Hi, we need our own large lithium iron phosphate cell, the flat box type with both terminals on top. It's for the customers who build storage racks, vehicle packs and backup power. They put sixteen in series for a 51.2 V module and want at least 13 kWh from it. Plan for 1,000,000 cells a year. People lift these into the modules by hand, so keep each one under 6 kg.

The modules already exist, so the fit is fixed. The bay takes the standard prismatic 280 section, 173.7 x 71.7 mm over everything, and the cell stands upright on a flat metal tray. Aluminium busbars get laser welded to the terminals. They need two flat faces with centres 90 mm apart, 204.8 mm above the tray, each flat over at least 16 mm. The cells stand broad face to broad face, and the end plates squeeze the row with 2.5 kN. The tray is earthed and neighbouring cells sit at different voltages, so nothing that touches a neighbour or the tray may be bare metal.

Duty is 250 A continuous and 500 A for 30 seconds. The fuse and monitoring sit in the pack, so the cell needs neither. It has to stay sealed for life, with no topping up and no servicing. If a cell fails and makes gas, the gas must get out through the top, at an internal pressure between 0.3 and 1 MPa, never through a side into the next cell.

## Design

## What 13 kWh and 250 A ask of one cell

Sixteen cells at 3.2 V give 51.2 V, so each needs 13,000 / 51.2 = 254 Ah. I rate the cell at 280 Ah and lay out a little more. The section, the terminal height and the pitch are fixed, so capacity depends on how little the can, insulation and terminals take from the rolls.

The load cases are 250 A steady and 500 A for 30 s, a clamp that I size at 2.9 kN, and gas at up to 1 MPa before the vent opens.

## Filling the box

| Choice | Option | Result |
|---|---|---|
| Core | **Two flat-wound rolls** | Two windings a cell; the round ends leave about 500 mm² of the section empty |
| | One thick roll | Twice the end radius leaves about 1,000 mm² empty, 4% more of the core |
| | Stacked sheets | No empty corners, but 68.5 / 0.327 gives about 209 cathodes and as many anodes to place in every cell |
| Housing | **Drawn can** | One seam, at the lid |
| | Extruded tube with a floor | A second seam of about 484 mm that can leak |
| Negative terminal | **Copper foot, aluminium top** | Copper inside, aluminium to the busbar |
| | All copper | The customer must weld aluminium to copper, a brittle joint |
| | All aluminium | Takes up lithium at the anode's potential |
| Vent | **Separate scored foil** | 0.3 mm coined to 0.1 mm |
| | Score in the lid itself | 2 mm must be coined to 0.1 mm |

Each roll has 50 turns of cathode, about 16.3 m long and 180.7 mm high. Coated on both faces, two rolls give 11.8 m². At 2.5 mAh/cm² that is about 294 Ah.

The anode stands 1 mm past the cathode at both edges and runs one turn further inside and outside. Cathode without anode opposite it would plate lithium metal. The separator stands another 1 mm past the anode.

## Getting 500 A out of the foils

Each electrode has a hundred foil tabs, gathered into a bundle 40 mm wide. These fold under a connector plate that is welded to the pole.

| Section | Area | At 250 A | At 500 A |
|---|---|---|---|
| Cathode tabs, two bundles of 1.5 mm | 120 mm² | 2.1 A/mm² | 4.2 |
| Anode tabs, two bundles of 1 mm | 80 mm² | 3.1 | 6.3 |
| Pole stem, 14 mm | 154 mm² | 1.6 | 3.2 |
| Copper connector, 1 mm, round the stem's edge | 44 mm² | 5.7 | 11.4 |

The connectors are 42 x 56 mm, in 1.5 mm aluminium and 1 mm copper. Each stem stands 0.3 mm beyond the insulator's rim, so the connector seats on metal for its weld.

## Poles that stay tight and stay put

A rubber seal 2.7 mm high sits in a 2 mm gap between the pole's flange and a retaining ring. That squeezes it (2.7 - 2) / 2.7 = 26%. The ring stops against the lid before it is welded, so the fitter's force doesn't set the squeeze.

A plastic collar is moulded round the pole and through eight 1.8 mm holes in a ring raised from the lid. Gas at 1 MPa over the 22.4 mm bore lifts with 394 N, and the seal adds an estimated 450 N. The eight plastic pins shear at both faces of the ring, 41 mm² in all, so they see 21 MPa. The seal's share never lets up, so what both compounds bear for life, warm and at their weld lines, is still to be worked out.

On the negative pole, copper ends 1.2 mm above the flange's underside. The seal lies below that joint, so electrolyte meets only copper.

The positive collar is filled with carbon and ties the can to the positive pole. With two insulating collars nothing would hold the can at the potential that protects it from corrosion. I set 1 to 10 kΩ between pole and lid, which through 1 mm of plastic over about 150 mm² takes a grade of roughly 150 to 1,500 Ωm. A short from the anode to the can, at 3.65 V, then draws at most 3.7 mA. If the cans at both ends of a module touch the tray, 15 x 3.65 = 55 V drives at most 27 mA through their two collars, 0.75 W in each. An assumed leak of 0.1 mA through the electrolyte shifts the can by at most 1 V, and aluminium takes up lithium only some 3 V below the positive pole.

## Gas out, electrolyte in

The vent is a 28 x 12.5 mm slot, 316 mm², at the lid's centre. Right below it the insulator has 21 holes of 4.5 mm, 334 mm², slightly more than the vent itself. The score is an unbroken double Y, and I estimate that it tears at 0.6 to 0.7 MPa.

Electrolyte enters through a 3 mm hole. A 3.8 mm rubber plug closes it, and a welded cap seals it. Inside, twelve holes in the rolls' sleeve meet channels in the spacer below, so the liquid also reaches the rolls from underneath.

## Materials and processes at a million a year

| Piece | Material | Process and what it asks |
|---|---|---|
| Can | aluminium 3003-H14, 0.8 | Deep drawn, one anneal: rounded corners, one thickness |
| Lid | aluminium 3003-H14, 2 | Progressive die and press: sloped, rounded pads |
| Positive pole; negative foot | aluminium 1050-H14; copper ETP | Cold headed: no undercut |
| Negative pole's top | aluminium 1050-H14 | Turned after friction welding to the foot |
| Collars | PPS-GF40; the positive one conductive, filled with carbon | Insert moulded: draft |
| Pole seals; fill plug | FKM; EPDM | Compression moulded |
| Retaining rings; fill cap | aluminium 3003-H14 | Stamped; headed |
| Burst foil | aluminium 1050-H14 | Blanked, score coined in one stroke |
| Connectors | aluminium 1050-H14, copper ETP | Blanked |
| Lower insulator | PP | Injection moulded: 1.2 mm walls, 0.5° draft |
| Electrodes, separators | coated aluminium and copper foil, porous PP | Wound flat: round ends |
| Sleeve, spacer | PP, 0.1 and 0.5 | Die cut, heat welded |
| Wrap, roll tapes, vent film and its tape | polyester film | Die cut |
| Weld tapes | polyimide film | Die cut |
| Top patch | PC V0, 0.3 | Thermoformed, then trimmed |

Film, foil, strip and wire are bought in, as are the electrolyte and the adhesives.

## Building from the lid down

1. Weld the burst foil to the lid. Mould the collars round lid and poles, and measure the positive one's resistance.
2. Fit the seals, weld the retaining rings and add the lower insulator.
3. Wind the rolls. Lay them open, tab to tab, weld the tabs to the loose connectors and tape these welds.
4. Laser weld the connectors to the poles, tape these welds too, fold the rolls together and tape their ends.
5. Add the sleeve with its spacer, slide on the can and weld the rim.
6. Bake, fill, give the first charge, plug and cap.
7. Apply the wrap, top patch and vent cover.

## Checking against the module

| Target | Verdict |
|---|---|
| 13 kWh from sixteen | Met by calculation at the rated capacity: 51.2 V x 280 Ah = 14.3 kWh. The coats' 294 Ah must also cover the lithium that the first charge uses up; capacity to be measured |
| Under 6 kg | Met on an estimate of 5.3 kg; to be weighed |
| 173.7 x 71.7 mm | Met at nominal size, over the wrap's laps and the top patch, with nothing to spare. Missed near the floor: a folded gusset puts two films under the flap, so the width is at least 173.3 + 6 x 0.1 = 173.9 mm. The can must become narrower by the excess; width there to be measured, and thickness again after the first charge |
| Faces 90 apart, 204.8 high, 16 flat | Met at nominal size: 90, 204.8 and 18.4 mm; the collars stay 0.3 mm below the faces |
| 250 A, and 500 A for 30 s | Sections as above; temperature in a clamped row to be tested |
| 2.5 kN clamp | To be tested. At 2.9 kN the rolls' flats, 136 x 185 mm, bear 0.12 MPa |
| No bare metal on neighbours or tray | Met: the film covers floor and sides; its insulation is to be tested |
| Sealed for life | To be tested: helium on each cell, ageing on samples |
| Gas out at the top, 0.3 to 1 MPa | Missed so far: the floor's bulge can tear the busbars loose before the vent opens. Nor is it shown that no side splits first: at 0.7 MPa a broad face pushes with 0.7 x 172 x 196 = 24 kN, and the end plates squeeze with 2.5 kN. The buyer must say what the plates can hold, and the walls and the lid's weld must be calculated for it. The vent's pressure is to be tested; estimate 0.6 to 0.7 MPa |

Weak spots that I accept or leave open:

- The rolls go in with 0.5 mm of play a side, and the thin wall can't carry the clamp alone. The first charge must swell the rolls against the can before the row is clamped.
- The 0.8 mm floor will bulge before the vent opens, by an estimated 4 mm at 0.7 MPa, and on the flat tray that pushes the cell up against its welded busbars, which could tear loose under current amid the gas. Before release the can must be drawn from thicker sheet, with only its walls ironed back to 0.8 mm; the floor's thickness is still to be calculated, then proved under pressure on a tray. The model doesn't have this yet: its can's floor is still 0.8 mm.
- Carbon changes the positive collar's strength, and its resistance scatters from batch to batch and may drift with age. Both are to be tested on moulded lids.
- The pole flanges are plain and round. Until the connectors are welded, only the collar's grip stops them turning.
- Tolerances may leave an estimated 0.08 mm gap under a connector's weld, where 0.1 mm is the limit.

design.py (build123d, millimetres) builds the pieces and their assembly, and ends with product, the parts list, where each made piece names the folder of its shop programs. Its other words: joins: how the copies of a body hold; flexible: thin and springy; order: each copy with the way it comes from, and how far; set: formed after fitting; in_place: wound, tied or threaded where it sits; yearly: how many are made in a year; spec: the ratings, loads, sizes and flows of such a product; fills: oil, gas, sand, potting or vacuum in a vessel, not drawn.

FILE: design.py
"""Prismatic LiFePO4 cell, 3.2 V 280 Ah."""
from build123d import *

WIDTH, THICK, HEIGHT = 173.7, 71.7, 204.8
POLE_PITCH, POLE_TOP = 90, 5.4  # heights count from the lid's top face
PLUS_X, MINUS_X = -POLE_PITCH / 2, POLE_PITCH / 2
POLES = [(PLUS_X, 0), (MINUS_X, 0)]
VOLTS, AMPS = 3.2, 280  # a bare cell: fuse and protection belong to the pack

# Films
FILM, FOLD_R = 0.1, 0.2
SEAM_Y, LAP = 7, 12  # the flaps lap on both narrow sides
LIP, LIP_R = 4, 1  # the wrap folds onto the lid all round, under the patch
PATCH, PATCH_W, PATCH_GAP = 0.3, WIDTH - 2 * FILM, 0.3
ADHESIVE = 0.05  # between the patch and the wrap's fold

# Can and lid
FIT = 0.04  # whole play at a laser seam
CAN_W, CAN_T, CAN_R, FLOOR_R = WIDTH - 4 * FILM, THICK - 2 * FILM, 3.2, 2.4
WALL = 0.8  # drawn without ironing, so the floor is as thick as the walls
LID, SPIGOT, LEAD_IN = 2, 0.6, 0.3  # the coined spigot seats in the can's mouth
LID_BACK = 0.1  # room for the weld bead under the wrap
CAN_Z = POLE_TOP - HEIGHT + FILM
CAN_H = SPIGOT - LID - CAN_Z
PAD_W, PAD_T, PAD_R, PAD_H = 37, 47, 4, 1  # at the foot
PAD_SLOPE, PAD_BLEND = 35, 2.5  # crest and foot are rounded alike
NECK_D, NECK_WALL, NECK_H = 22.4, 1, 3.3  # raised ring round each pole
KEYS, KEY_D, KEY_Z = 8, 1.8, 2.3  # radial holes in it that the collar flows through
KEY_START = 180 / KEYS  # they straddle the collar's gate and its weld line
RECESS = 0.3  # coined under the lid; centres each retaining ring

# Poles, collars and seals
RING_D, RING_BORE, RING, RING_Z = 26, 15.6, 2.5, PAD_H - LID + RECESS
SEAL_D, SEAL_FREE, GLAND = 17.6, 2.7, 2  # squeezed 26% between ring and flange
FACE_D, EDGE_R = 19, 0.3
FLANGE_D, FLANGE_Z, FLANGE_TOP = 20.4, RING_Z + GLAND, 3.5
STEM_D = 14  # the connector is lap welded to its flat end by a spiral: 120 mm2 in aluminium, 80 in copper
COPPER_TOP = 2.5  # only copper is wetted on the negative pole
BASE_D, BASE_TOP, COLLAR_D, COLLAR_TOP, COLLAR_BORE = 29, 2.8, 26.4, 5.1, 19.6
EAR_D, EAR_AT, EAR_ANGLE, DIMPLE_D, DIMPLE_H = 5.5, 16.5, 45, 2, 0.3

# Vent and fill port
VENT_L, VENT_W = 28, 12.5
COVER_L, COVER_W, COVER_TAPE, BREATHER = 38.5, 21, 0.2, 3.5
WINDOW_L, WINDOW_W = 42, 22  # the bare lid shows between patch and vent cover
FOIL, FOIL_L, FOIL_W = 0.3, VENT_L + 5, VENT_W + 5  # flush in a coined recess
SCORE_L, SCORE_W, SCORE_H = VENT_L - VENT_W, 0.6, 0.2  # an unbroken double Y that tears at about 6 bar
FILL_AT, FILL_D, SEAT_D, SEAT_H = (-16, 26), 3, 10, 1.5  # a dished seat under the patch
CAP = 0.8  # centres itself in the seat's cone, flush with the lid
PLUG_HEAD_D, PLUG_HEAD, PLUG_D, PLUG_L = 5, 0.6, 3.8, 3.5  # squeezed 21% in the fill hole

# Inside
PLAY, CLEAR = 0.5, 0.5  # PLAY: between sleeve and can, until the first charge swells the rolls
CORE_W, CORE_T, CORE_R = CAN_W - 2 * (WALL + PLAY + 2 * FILM), CAN_T - 2 * (WALL + PLAY + FILM), 3
TRAY, TRAY_Z, SKIRT_H, DRAFT = 1.2, -LID - 0.2, 6, 0.5
CUP_H = TRAY_Z - RING_Z + RING  # the lower insulator seats on the retaining rings, clear of the lid
RIM_H = 0.5  # only the rim of each cup can touch the connector, far from the weld
STEM_PROUD = 0.3  # beyond that rim, so that the connector seats on the stem for welding
SUMP_W, SUMP_T, SUMP_H, GRID_D, GRID = 20, 46, 2, 4.5, (6, 6, 3, 7)
FEET, FOOT_W, FOOT_T = [(x, 0) for x in (-74, 74)], 10, 56
LINK_W, LINK_T, LINK_R, LINK_Z = 42, 56, 4, TRAY_Z - CUP_H - TRAY - RIM_H - STEM_PROUD
AL_LINK, CU_LINK = 1.5, 1
TAB_W, TAB_Y, TAB_FOOT, TAB_LAP, TAB_Z = 40, 27, 24, 14, LINK_Z - 7
TAB_RISE, TAB_ROOT = 1, 0.5
SPACER, SPACER_W, SPACER_T, CHANNEL = 0.5, 168, 66, 5
WEEP_D, WEEP_PITCH, WEEP_Y = 3, 26, 24  # holes in the sleeve's floor, each over a channel of the spacer
WEEPS = [((k - 2.5) * WEEP_PITCH, y) for y in (-WEEP_Y, WEEP_Y) for k in range(6)]
CORE_Z = CAN_Z + WALL + SPACER + FILM
SLEEVE_H = TRAY_Z - SKIRT_H / 3 - CORE_Z  # ends clear of the lid's seam
ROLL_H = TAB_Z - TAB_RISE - CORE_Z
FOOT_H = TRAY_Z - CORE_Z - ROLL_H - CLEAR - TRAY
TAPE_W, TAPE_REACH = 100, 15

# Two mirrored rolls, A and B, of 50 turns: 11.8 m2 of cathode coat at 2.5 mAh/cm2 give 294 Ah.
# Every ten turns of the spiral are drawn as one closed turn
TURNS, GROUP = 50, 10
RUN_OUT = 1  # further turns of anode inside the first turn of cathode, and outside the last
CATHODE, ANODE, SEPARATOR, OVERHANG = 0.175, 0.12, 0.016, 1  # strips with their coats
AL_FOIL, CU_FOIL = 0.015, 0.01
AL_TAB, CU_TAB = 2 * TURNS * AL_FOIL, 2 * TURNS * CU_FOIL  # two tabs a turn
PITCH = GROUP * (CATHODE + ANODE + 2 * SEPARATOR)
ROLL_R = (CORE_T - 2 * FILM) / 4
SKIN_R = ROLL_R - GROUP * SEPARATOR  # under the separator's closing turns
EYE_R = SKIN_R - 2 * RUN_OUT * ANODE - PITCH * TURNS / GROUP
FLAT = CORE_W - 2 * (FILM + ROLL_R)  # the straight run between the round ends


def tub(w, t, h, r, edge_r, z=0):
    """A box that stands on z, with corners of radius r and a rounded lower edge."""
    with BuildPart(mode=Mode.PRIVATE) as form:
        with BuildSketch(Plane.XY.offset(z)):
            RectangleRounded(w, t, r)
        extrude(amount=h - z)
        fillet(form.edges().group_by(Axis.Z)[0], edge_r)
    return form.part


def can_form(wall=0, height=CAN_H):
    """The can as a solid, less a wall all round."""
    return tub(CAN_W - 2 * wall, CAN_T - 2 * wall, height, CAN_R - wall, FLOOR_R - wall, wall)


def make_can():
    with BuildPart() as can:
        add(can_form())
        add(can_form(WALL), mode=Mode.SUBTRACT)
    return can.part


def relief(z, margin=20):
    """All that lies under a face at z from which the two pads rise."""
    with BuildPart(mode=Mode.PRIVATE) as form:
        with BuildSketch(Plane.XY.offset(z)):
            Rectangle(WIDTH + 2 * margin, THICK + 2 * margin)
        extrude(amount=-margin)
        with BuildSketch(Plane.XY.offset(z)), Locations(*POLES):
            RectangleRounded(PAD_W, PAD_T, PAD_R)
        extrude(amount=PAD_H, taper=90 - PAD_SLOPE)
        _, ground, *tops = form.faces().filter_by(Plane.XY).sort_by(Axis.Z)
        rims = [*ground.inner_wires(), *tops]
        fillet([edge for rim in rims for edge in rim.edges()], PAD_BLEND)
    return form.part


def neck():
    """The lid's raised ring with its key holes."""
    with BuildPart(mode=Mode.PRIVATE) as ring:
        with BuildSketch(Plane.XY.offset(PAD_H)):
            Circle(NECK_D / 2 + NECK_WALL)
            Circle(NECK_D / 2, mode=Mode.SUBTRACT)
        extrude(amount=NECK_H)
        with Locations((0, 0, KEY_Z)), PolarLocations(NECK_D / 2, KEYS, KEY_START):
            Cylinder(KEY_D / 2, 4 * NECK_WALL, rotation=(0, 90, 0), mode=Mode.SUBTRACT)
    return ring.part


def dish(z, depth=SEAT_H):
    """The cone of the fill seat, hanging from z."""
    with BuildPart(mode=Mode.PRIVATE) as cone:
        with BuildSketch(Plane.XY.offset(z)):
            Circle(SEAT_D / 2)
        extrude(amount=-depth, taper=45)
    return cone.part


def lid_plate():
    """The lid as embossed and coined, without rings and holes."""
    inset = WALL + FIT / 2
    with BuildPart(mode=Mode.PRIVATE) as plate:
        with BuildSketch(Plane.XY.offset(SPIGOT - LID)):
            RectangleRounded(CAN_W - 2 * LID_BACK, CAN_T - 2 * LID_BACK, CAN_R - LID_BACK)
        extrude(amount=LID + PAD_H)
        with BuildSketch():
            RectangleRounded(CAN_W - 2 * inset, CAN_T - 2 * inset, CAN_R - inset)
        extrude(amount=-LID)
        chamfer(plate.edges().group_by(Axis.Z)[0], LEAD_IN)
        add(relief(0), mode=Mode.INTERSECT)
        add(relief(-LID), mode=Mode.SUBTRACT)
        add(Pos(FILL_AT) * dish(-LID))
        add(Pos(FILL_AT) * dish(0), mode=Mode.SUBTRACT)
        with BuildSketch(Plane.XY.offset(RING_Z)), Locations(*POLES):
            Circle((RING_D + FIT) / 2)
        extrude(amount=-RECESS, mode=Mode.SUBTRACT)
        with BuildSketch(Plane.XY.offset(-LID)):
            SlotOverall(FOIL_L + FIT, FOIL_W + FIT, rotation=90)
        extrude(amount=FOIL, mode=Mode.SUBTRACT)
    return plate.part


def make_lid():
    with BuildPart() as lid:
        add(lid_plate())
        ring = neck()
        with Locations(*POLES):
            Hole(NECK_D / 2)
            add(ring)
        with Locations(FILL_AT):
            Hole(FILL_D / 2)
        with BuildSketch():
            SlotOverall(VENT_L, VENT_W, rotation=90)
        extrude(amount=-LID, mode=Mode.SUBTRACT)
    return lid.part


def make_positive_pole():
    with BuildPart() as post:
        for d, end in ((FLANGE_D, FLANGE_TOP), (FACE_D, POLE_TOP), (STEM_D, LINK_Z)):
            with BuildSketch(Plane.XY.offset(FLANGE_Z)):
                Circle(d / 2)
            extrude(amount=end - FLANGE_Z)
        rims = post.edges().filter_by(GeomType.CIRCLE).sort_by(Axis.Z)
        fillet([rims[0], rims[-1]], EDGE_R)
    return post.part


def make_negative_pole():
    return split(make_positive_pole(), Plane.XY.offset(COPPER_TOP), Keep.TOP)


def make_negative_foot():
    return split(make_positive_pole(), Plane.XY.offset(COPPER_TOP), Keep.BOTTOM)


def collar_outline(gap=0):
    """The collar's base with its two ears."""
    with BuildSketch(mode=Mode.PRIVATE) as outline:
        Circle(BASE_D / 2 + gap)
        SlotCenterToCenter(2 * EAR_AT, EAR_D + 2 * gap, rotation=EAR_ANGLE)
    return outline.sketch


def make_collar():
    with BuildPart() as collar:
        with BuildSketch(Plane.XY.offset(PAD_H)):
            add(collar_outline())
        extrude(amount=BASE_TOP - PAD_H)
        fillet(collar.edges().group_by(Axis.Z)[-1], EDGE_R)
        with BuildSketch(Plane.XY.offset(BASE_TOP)):
            Circle(COLLAR_D / 2)
        extrude(amount=COLLAR_TOP - BASE_TOP, taper=2 * DRAFT)
        fillet(collar.edges().group_by(Axis.Z)[-1], EDGE_R)
        with Locations((0, 0, BASE_TOP)), PolarLocations(EAR_AT, 2, EAR_ANGLE):
            Hole(DIMPLE_D / 2, DIMPLE_H)
        with BuildSketch(Plane.XY.offset(RING_Z)):  # lines the lid's hole
            Circle(NECK_D / 2)
        extrude(amount=PAD_H - RING_Z)
        with BuildSketch(Plane.XY.offset(RING_Z)):
            Circle(COLLAR_BORE / 2)
        extrude(amount=FLANGE_Z - RING_Z, mode=Mode.SUBTRACT)
        add([neck(), make_positive_pole()], mode=Mode.SUBTRACT)
    return collar.part


def make_pole_seal():
    with BuildPart() as seal:
        for d, height in ((SEAL_D, SEAL_FREE), (RING_BORE, -RING - TRAY)):  # the sleeve lines ring and insulator
            with BuildSketch():
                Circle(d / 2)
            extrude(amount=height)
        Hole(STEM_D / 2)
    return seal.part


def make_retaining_ring():
    with BuildPart() as ring:
        with BuildSketch():
            Circle(RING_D / 2)
        extrude(amount=RING)
        Hole(RING_BORE / 2)
    return ring.part


def make_burst_foil():
    with BuildPart() as foil:
        with BuildSketch():
            SlotOverall(FOIL_L, FOIL_W, rotation=90)
        extrude(amount=FOIL)
        with BuildSketch(Plane.XY.offset(FOIL)):  # four petals, hinged at the vent's rim
            Rectangle(SCORE_W, SCORE_L)
            with Locations((0, SCORE_L / 2)), PolarLocations(0, 2, 45, 180):
                Rectangle(VENT_W / 2, SCORE_W, align=(Align.MIN, Align.CENTER))
            mirror(about=Plane.XZ)
        extrude(amount=-SCORE_H, mode=Mode.SUBTRACT)
    return foil.part


def make_fill_plug():
    with BuildPart() as plug:
        for d, height in ((PLUG_HEAD_D, PLUG_HEAD), (PLUG_D, -PLUG_L)):
            with BuildSketch():
                Circle(d / 2)
            extrude(amount=height)
        chamfer(plug.edges().sort_by(Axis.Z)[0], 2 * EDGE_R)
    return plug.part


def make_fill_cap():
    return dish(0, CAP)


def tray_hollows(wall=0):
    """A sump under the vent, two feet that stop the rolls, and two cups for the retaining rings."""
    with BuildPart(mode=Mode.PRIVATE) as hollows:
        for places, w, t, h in (([(0, 0)], SUMP_W, SUMP_T, SUMP_H), (FEET, FOOT_W, FOOT_T, FOOT_H)):
            with BuildSketch(), Locations(*places):
                RectangleRounded(w + 2 * wall, t + 2 * wall, CORE_R + wall)
            extrude(amount=-h - wall, taper=DRAFT)
        with BuildSketch(), Locations(*POLES):
            Circle((RING_D + CLEAR) / 2 + wall)
        extrude(amount=-CUP_H - wall, taper=DRAFT)
    return hollows.part


def make_lower_insulator():
    with BuildPart() as tray:
        with BuildSketch():
            RectangleRounded(CORE_W, CORE_T, CORE_R)
        extrude(amount=-SKIRT_H, taper=DRAFT)
        with BuildSketch(Plane.XY.offset(-TRAY)):
            RectangleRounded(CORE_W - 2 * TRAY, CORE_T - 2 * TRAY, CORE_R - TRAY)
        extrude(amount=-SKIRT_H, taper=-DRAFT, mode=Mode.SUBTRACT)
        fillet(tray.edges().filter_by_position(Axis.Z, -TRAY - FILM, -TRAY + FILM), TRAY / 2)
        add(tray_hollows(TRAY))
        add(tray_hollows(), mode=Mode.SUBTRACT)
        with BuildSketch(Plane.XY.offset(-CUP_H - TRAY)), Locations(*POLES):
            Circle(RING_D / 2 + TRAY)
            Circle(RING_D / 2, mode=Mode.SUBTRACT)
        extrude(amount=-RIM_H)
        with GridLocations(*GRID):
            Hole(GRID_D / 2)
        for places, d in ((POLES, RING_BORE), (FEET, GRID_D), ([FILL_AT], SEAT_D + 2 * CLEAR)):
            with Locations(*places):
                Hole(d / 2)
    return tray.part


def connector(thickness):
    with BuildPart() as plate:
        with BuildSketch():
            RectangleRounded(LINK_W, LINK_T, LINK_R)
        extrude(amount=thickness)
    return plate.part


def make_positive_connector():
    return connector(AL_LINK)


def make_negative_connector():
    return connector(CU_LINK)


def tab_bundle(thickness, link):
    # One electrode's hundred limp foil tabs, folded under the connector, as a solid strip
    r = (LINK_Z - link - TAB_Z) / 2
    with BuildPart(mode=Mode.PRIVATE) as tabs:
        with BuildSketch(Plane.YZ):
            with Locations((0, r)):
                Circle(r)
                Circle(r - thickness, mode=Mode.SUBTRACT)
            split(bisect_by=Plane.YZ)
            Rectangle(TAB_FOOT, thickness, align=(Align.MAX, Align.MIN))
            with Locations((0, 2 * r)):
                Rectangle(TAB_LAP, thickness, align=Align.MAX)
        extrude(amount=TAB_W / 2, both=True)
    return tabs.part


def make_weld_tape():
    with BuildPart() as tape:
        Box(TAB_W, TAB_LAP, FILM, align=(Align.CENTER, Align.CENTER, Align.MIN))
    return tape.part


def band(r, build):
    """Section of flat turns, from radius r outward."""
    with BuildSketch(mode=Mode.PRIVATE) as ring:
        SlotCenterToCenter(FLAT, 2 * (r + build))
        SlotCenterToCenter(FLAT, 2 * r, mode=Mode.SUBTRACT)
    return ring.sketch


def turns(under, thickness):
    """The bands of one strip of a roll, wound flat over the strips under it."""
    return [band(EYE_R + RUN_OUT * ANODE + k * PITCH + GROUP * under, GROUP * thickness) for k in range(TURNS // GROUP)]


def electrode(bands, inset, tab_x, tabs):
    """A coated strip, narrower than the separator; tabs cut from its bare edge are gathered above the roll."""
    with BuildPart() as wound:
        with BuildSketch(Plane.XY.offset(inset)) as strip:
            add(bands)
        extrude(amount=ROLL_H - 2 * inset)
        with BuildSketch(Plane.XY.offset(ROLL_H - inset)):
            add(bands)
            with Locations((tab_x, 0)):
                Rectangle(TAB_W, CORE_T, mode=Mode.INTERSECT)
        extrude(amount=inset + TAB_RISE)
        with BuildSketch(Plane.XY.offset(ROLL_H + TAB_RISE)), Locations((tab_x, 0)):
            Rectangle(TAB_W, strip.sketch.bounding_box().size.Y)
        extrude(amount=-TAB_ROOT)
        with Locations((tab_x, TAB_Y - ROLL_R, ROLL_H + TAB_RISE)):
            add(tabs)
    return wound.part


def make_cathode_a():
    return electrode(turns(ANODE / 2 + SEPARATOR, CATHODE), 2 * OVERHANG, PLUS_X, tab_bundle(AL_TAB, AL_LINK))


def make_cathode_b():
    return mirror(make_cathode_a(), Plane.XZ)


def make_anode_a():
    # The anode begins and ends the roll, so that it faces all of the cathode
    extra = RUN_OUT * ANODE
    bands = [band(EYE_R, extra), *turns(0, ANODE / 2), *turns(PITCH / GROUP - ANODE / 2, ANODE / 2), band(SKIN_R - extra, extra)]
    return electrode(bands, OVERHANG, MINUS_X, tab_bundle(CU_TAB, CU_LINK))


def make_anode_b():
    return mirror(make_anode_a(), Plane.XZ)


def make_separator():
    # Both webs as one piece, their overhang laid over the roll's foot
    with BuildPart() as webs:
        with BuildSketch():
            add(band(SKIN_R, ROLL_R - SKIN_R))
            add(turns(ANODE / 2, SEPARATOR) + turns(ANODE / 2 + SEPARATOR + CATHODE, SEPARATOR))
        extrude(amount=ROLL_H)
        with BuildSketch():
            add(band(EYE_R, ROLL_R - EYE_R))
        extrude(amount=GROUP * SEPARATOR)
    return webs.part


def make_roll_tape():
    with BuildPart() as tape:
        with BuildSketch():
            for skin, mode in ((FILM, Mode.ADD), (0, Mode.SUBTRACT)):
                r = ROLL_R + skin
                RectangleRounded(FLAT + 2 * r, 2 * (ROLL_R + r), r, mode=mode)
            split(bisect_by=Plane.YZ.offset(FLAT / 2 - TAPE_REACH))
        extrude(amount=TAPE_W / 2, both=True)
    return tape.part


def folded_film(w, t, h, r, edge_r):
    """A film folded up round a body, closed at the floor's corners; its flaps lap on the narrow sides."""
    # The gussets lie under the flaps and are drawn as one film with them
    with BuildPart(mode=Mode.PRIVATE) as film:
        add(tub(w + 2 * FILM, t + 2 * FILM, h, r + FILM, edge_r + FILM, -FILM))
        with Locations((0, SEAM_Y, edge_r)):
            Box(w + 4 * FILM, LAP, h - edge_r, align=(Align.CENTER, Align.MIN, Align.MIN))
        add(tub(w, t, h, r, edge_r), mode=Mode.SUBTRACT)
    return film.part


def make_inner_sleeve():
    with BuildPart() as sleeve:
        add(folded_film(CORE_W, CORE_T, SLEEVE_H, CORE_R, FOLD_R))
        with Locations(*WEEPS):
            Hole(WEEP_D / 2)
    return sleeve.part


def make_outer_wrap():
    with BuildPart() as wrap:
        add(folded_film(CAN_W, CAN_T, -CAN_Z, CAN_R, FLOOR_R))
        with BuildSketch(Plane.XY.offset(-CAN_Z)):
            RectangleRounded(CAN_W + 2 * FILM, CAN_T + 2 * FILM, CAN_R + FILM)
            RectangleRounded(CAN_W - 2 * LIP, CAN_T - 2 * LIP, LIP_R, mode=Mode.SUBTRACT)
        extrude(amount=FILM)
    return wrap.part


def make_bottom_spacer():
    with BuildPart() as spacer:
        with BuildSketch():
            RectangleRounded(SPACER_W, SPACER_T, CORE_R)
            for x, y in WEEPS:  # electrolyte runs in from the can's walls
                SlotCenterPoint((x, 2 * y), (x, y), CHANNEL, mode=Mode.SUBTRACT)
        extrude(amount=SPACER)
    return spacer.part


def make_top_patch():
    window = collar_outline(PATCH_GAP)
    with BuildPart() as patch:
        with BuildSketch():
            RectangleRounded(PATCH_W, THICK, CAN_R)
            SlotOverall(WINDOW_L, WINDOW_W, rotation=90, mode=Mode.SUBTRACT)
            for place, turn in zip(POLES, (90, 0)):
                with Locations(place):
                    add(window, rotation=turn, mode=Mode.SUBTRACT)
        extrude(amount=2 * PAD_H)
        add(relief(PATCH), mode=Mode.INTERSECT)  # formed to the lid's pads before it is stuck on
        add(relief(0), mode=Mode.SUBTRACT)
    return patch.part


def make_vent_tape():
    with BuildPart() as tape:
        with BuildSketch():
            SlotOverall(COVER_L, COVER_W, rotation=90)
            SlotOverall(VENT_L, VENT_W, rotation=90, mode=Mode.SUBTRACT)
            Rectangle(COVER_W, BREATHER, align=(Align.MAX, Align.CENTER), mode=Mode.SUBTRACT)
        extrude(amount=COVER_TAPE)
    return tape.part


def make_vent_film():
    with BuildPart() as film:
        with BuildSketch():
            SlotOverall(COVER_L, COVER_W, rotation=90)
        extrude(amount=FILM)
    return film.part


if __name__ == "__main__":
    cell = Pos(0, 0, WIDTH / 2) * Rot(0, -90, 0)
    plus, minus = (cell * Pos(place) for place in POLES)
    rolls = [cell * Pos(0, y, CORE_Z) for y in (ROLL_R, -ROLL_R)]
    sides = [Rot(0, 0, 0), Rot(0, 0, 180)]
    port = cell * Pos(FILL_AT)
    welds = [at * side * Pos(0, TAB_Y - TAB_LAP / 2, LINK_Z - stack - FILM)
             for at, stack in ((plus, AL_LINK + AL_TAB), (minus, CU_LINK + CU_TAB)) for side in sides]
    welds += [at * Pos(0, 0, LINK_Z - link - FILM) for at, link in ((plus, AL_LINK), (minus, CU_LINK))]
    assembly = Compound(children=[
        cell * Pos(0, 0, CAN_Z) * make_can(),  # Can-1
        cell * make_lid(),  # Lid-1
        plus * make_positive_pole(),  # Positive pole-1
        minus * make_negative_pole(),  # Negative pole-1
        minus * make_negative_foot(),  # Negative foot-1
        plus * Rot(0, 0, 90) * make_collar(),  # Positive collar-1
        minus * make_collar(),  # Negative collar-1
        *[at * Pos(0, 0, RING_Z) * make_pole_seal() for at in (plus, minus)],  # Pole seal
        *[at * Pos(0, 0, RING_Z - RING) * make_retaining_ring() for at in (plus, minus)],  # Retaining ring
        cell * Pos(0, 0, FOIL - LID) * Rot(0, 180, 0) * make_burst_foil(),  # Burst foil-1
        port * Pos(0, 0, -SEAT_H) * make_fill_plug(),  # Fill plug-1
        port * make_fill_cap(),  # Fill cap-1
        cell * Pos(0, 0, TRAY_Z) * make_lower_insulator(),  # Lower insulator-1
        plus * Pos(0, 0, LINK_Z - AL_LINK) * make_positive_connector(),  # Positive connector-1
        minus * Pos(0, 0, LINK_Z - CU_LINK) * make_negative_connector(),  # Negative connector-1
        *[at * make_weld_tape() for at in welds],  # Weld tape
        rolls[0] * make_cathode_a(),  # Cathode A-1
        rolls[1] * make_cathode_b(),  # Cathode B-1
        rolls[0] * make_anode_a(),  # Anode A-1
        rolls[1] * make_anode_b(),  # Anode B-1
        *[at * make_separator() for at in rolls],  # Separator
        *[cell * side * Pos(0, 0, CORE_Z + ROLL_H / 2) * make_roll_tape() for side in sides],  # Roll tape
        cell * Pos(0, 0, CORE_Z) * make_inner_sleeve(),  # Inner sleeve-1
        cell * Pos(0, 0, CAN_Z + WALL) * make_bottom_spacer(),  # Bottom spacer-1
        cell * Pos(0, 0, CAN_Z) * make_outer_wrap(),  # Outer wrap-1
        cell * Pos(0, 0, FILM + ADHESIVE) * make_top_patch(),  # Top patch-1
        cell * make_vent_tape(),  # Vent tape-1
        cell * Pos(0, 0, COVER_TAPE) * make_vent_film(),  # Vent film-1
    ])

ABOVE, BELOW = [-1, 0, 0], [1, 0, 0]  # from the lid's side and from the floor's
ROLLS = {"A": 1, "B": 2}


def put(way, travel, *copies):
    return {"put": list(copies), "from": way, "travel": travel}


def tape_on(n, x):
    return {"put": [f"Weld tape-{n}"], "path": [[0, 0, -x], [3, 0, 0], [0, THICK, 0]]}


product = {
    "name": "Prismatic LiFePO4 cell 3.2 V 280 Ah",
    "yearly": 1000000,
    "pieces": {
        "Can": {"folder": "can", "material": "aluminium 3003-H14", "finish": "aluminium"},
        "Lid": {"folder": "lid", "material": "aluminium 3003-H14", "finish": "aluminium"},
        "Positive pole": {"folder": "positive_pole", "material": "aluminium 1050-H14", "finish": "aluminium"},
        "Negative pole": {"folder": "negative_pole", "material": "aluminium 1050-H14", "finish": "aluminium"},
        "Negative foot": {"folder": "negative_foot", "material": "copper ETP", "finish": "copper"},
        "Positive collar": {"folder": "positive_collar", "material": "PPS-GF40 conductive", "finish": "#1c1c1e plastic"},  # ties the can to the positive pole
        "Negative collar": {"folder": "negative_collar", "material": "PPS-GF40", "finish": "#96715a plastic"},
        "Pole seal": {"folder": "pole_seal", "material": "rubber FKM", "finish": "black rubber"},
        "Retaining ring": {"folder": "retaining_ring", "material": "aluminium 3003-H14", "finish": "aluminium"},
        "Burst foil": {"folder": "burst_foil", "material": "aluminium 1050-H14", "finish": "aluminium"},
        "Fill plug": {"folder": "fill_plug", "material": "rubber EPDM", "finish": "black rubber"},
        "Fill cap": {"folder": "fill_cap", "material": "aluminium 3003-H14", "finish": "aluminium"},
        "Lower insulator": {"folder": "lower_insulator", "material": "PP", "finish": "white plastic"},
        "Positive connector": {"folder": "positive_connector", "material": "aluminium 1050-H14", "finish": "aluminium"},
        "Negative connector": {"folder": "negative_connector", "material": "copper ETP", "finish": "copper"},
        "Weld tape": {"folder": "weld_tape", "material": "polyimide film", "finish": "#c8841e plastic"},
        "Cathode A": {"folder": "cathode_a", "material": "aluminium winding", "finish": "#55575a plastic"},
        "Cathode B": {"folder": "cathode_b", "material": "aluminium winding", "finish": "#55575a plastic"},
        "Anode A": {"folder": "anode_a", "material": "copper winding", "finish": "#2a2624 plastic"},
        "Anode B": {"folder": "anode_b", "material": "copper winding", "finish": "#2a2624 plastic"},
        "Separator": {"folder": "separator", "material": "insulation winding", "finish": "white plastic"},
        "Roll tape": {"folder": "roll_tape", "material": "polyester film", "finish": "#2f8f6a plastic"},
        "Inner sleeve": {"folder": "inner_sleeve", "material": "PP", "finish": "#dfe3e6 plastic", "flexible": True, "set": True},
        "Bottom spacer": {"folder": "bottom_spacer", "material": "PP", "finish": "white plastic"},
        "Outer wrap": {"folder": "outer_wrap", "material": "polyester film", "finish": "#2f5288 plastic", "set": True},
        "Top patch": {"folder": "top_patch", "material": "PC V0", "finish": "#303032 plastic"},
        "Vent tape": {"folder": "vent_tape", "material": "polyester film", "finish": "#35b4cf plastic"},
        "Vent film": {"folder": "vent_film", "material": "polyester film", "finish": "clear"},
    },
    "joins": [
        ["Negative pole-1", "Negative foot-1", "weld"],  # friction weld, turned afterwards
        *[["Positive collar-1", part, "overmould"] for part in ("Lid-1", "Positive pole-1")],
        *[["Negative collar-1", part, "overmould"] for part in ("Lid-1", "Negative pole-1", "Negative foot-1")],
        # Laser welds
        *[[part, "Lid-1", "weld"] for part in ("Burst foil-1", "Retaining ring-1", "Retaining ring-2", "Can-1", "Fill cap-1")],
        ["Positive connector-1", "Positive pole-1", "weld"],
        ["Negative connector-1", "Negative foot-1", "weld"],  # the connectors trap the lower insulator
        ["Fill plug-1", "Lid-1", "press"],  # rubber, kept in by the cap
        *[join for roll, n in ROLLS.items() for join in (
            # Ultrasonic welds of the tabs
            [f"Cathode {roll}-1", "Positive connector-1", "weld"], [f"Anode {roll}-1", "Negative connector-1", "weld"],
            # Self-adhesive tapes
            [f"Weld tape-{n}", f"Cathode {roll}-1", "glue"], [f"Weld tape-{n + 2}", f"Anode {roll}-1", "glue"],
            [f"Roll tape-{n}", "Separator-1", "glue"], [f"Roll tape-{n}", "Separator-2", "glue"])],
        ["Weld tape-5", "Positive connector-1", "glue"], ["Weld tape-6", "Negative connector-1", "glue"],
        *[["Inner sleeve-1", part, "weld"] for part in ("Lower insulator-1", "Bottom spacer-1")],  # hot bar
        ["Outer wrap-1", "Can-1", "glue"],
        *[["Top patch-1", part, "glue"] for part in ("Lid-1", "Outer wrap-1")],
        *[["Vent tape-1", part, "glue"] for part in ("Lid-1", "Vent film-1")],  # double-sided
    ],
    "order": [
        {"put": ["Lid-1"]},
        put(BELOW, 10, "Burst foil-1"),
        {"group": "negative", "steps": [{"put": ["Negative foot-1"]}, put(ABOVE, 10, "Negative pole-1")]},
        put(ABOVE, 20, "@negative"),
        put(ABOVE, 20, "Positive pole-1"),
        put(ABOVE, 20, "Positive collar-1", "Negative collar-1"),
        put(BELOW, 10, "Pole seal-1", "Pole seal-2"),
        put(BELOW, 10, "Retaining ring-1", "Retaining ring-2"),
        put(BELOW, 10, "Lower insulator-1"),
        # The strips of a roll are wound together
        *[{"group": f"roll {roll}", "steps": [
            {"put": [strip], "in_place": "wound"} for strip in (f"Separator-{n}", f"Anode {roll}-1", f"Cathode {roll}-1")]}
          for roll, n in ROLLS.items()],
        # The rolls lie open, tab to tab, for all welds and their tapes, and are then folded together
        {"group": "core", "steps": [
            {"put": ["Positive connector-1", "Negative connector-1"]},  # loose, on the ultrasonic welder's anvil
            put(BELOW, 30, "@roll A"),
            put(BELOW, 30, "@roll B"),
            *[tape_on(n, x) for n, x in ((1, PLUS_X), (2, PLUS_X), (3, MINUS_X), (4, MINUS_X))]]},
        put(BELOW, 30, "@core"),  # the connectors are laser welded to the poles last
        tape_on(5, PLUS_X),
        tape_on(6, MINUS_X),
        put([0, 0, 1], 40, "Roll tape-1"),
        put([0, 0, -1], 40, "Roll tape-2"),
        {"put": ["Inner sleeve-1"], "in_place": "wound"},
        put(BELOW, 10, "Bottom spacer-1"),  # fused to the sleeve while that is flat
        put(BELOW, HEIGHT, "Can-1"),
        put(ABOVE, 15, "Fill plug-1"),  # after baking, filling and the first charge
        put(ABOVE, 15, "Fill cap-1"),
        put(BELOW, HEIGHT, "Outer wrap-1"),
        put(ABOVE, 15, "Top patch-1"),
        put(ABOVE, 15, "Vent tape-1"),
        put(ABOVE, 15, "Vent film-1"),
    ],
    "fills": [{"in": "Can-1", "of": "LiPF6 carbonate electrolyte", "litres": 0.05}],  # 0.6 more is in the pores
    "spec": {"size": [HEIGHT, THICK, WIDTH], "grams": 5300, "volts": VOLTS, "amps": AMPS, "ka": 8, "watts_lost": 20,
             "loads": [{"on": "Can-1", "newtons": 2900, "way": [0, -y, 0], "at": [CAN_H / 2, y * CAN_T / 2, WIDTH / 2]}
                       for y in (-1, 1)],  # the module's clamp, on both faces at once
             "mates": [["Outer wrap-1", "prismatic 280"]]},
}
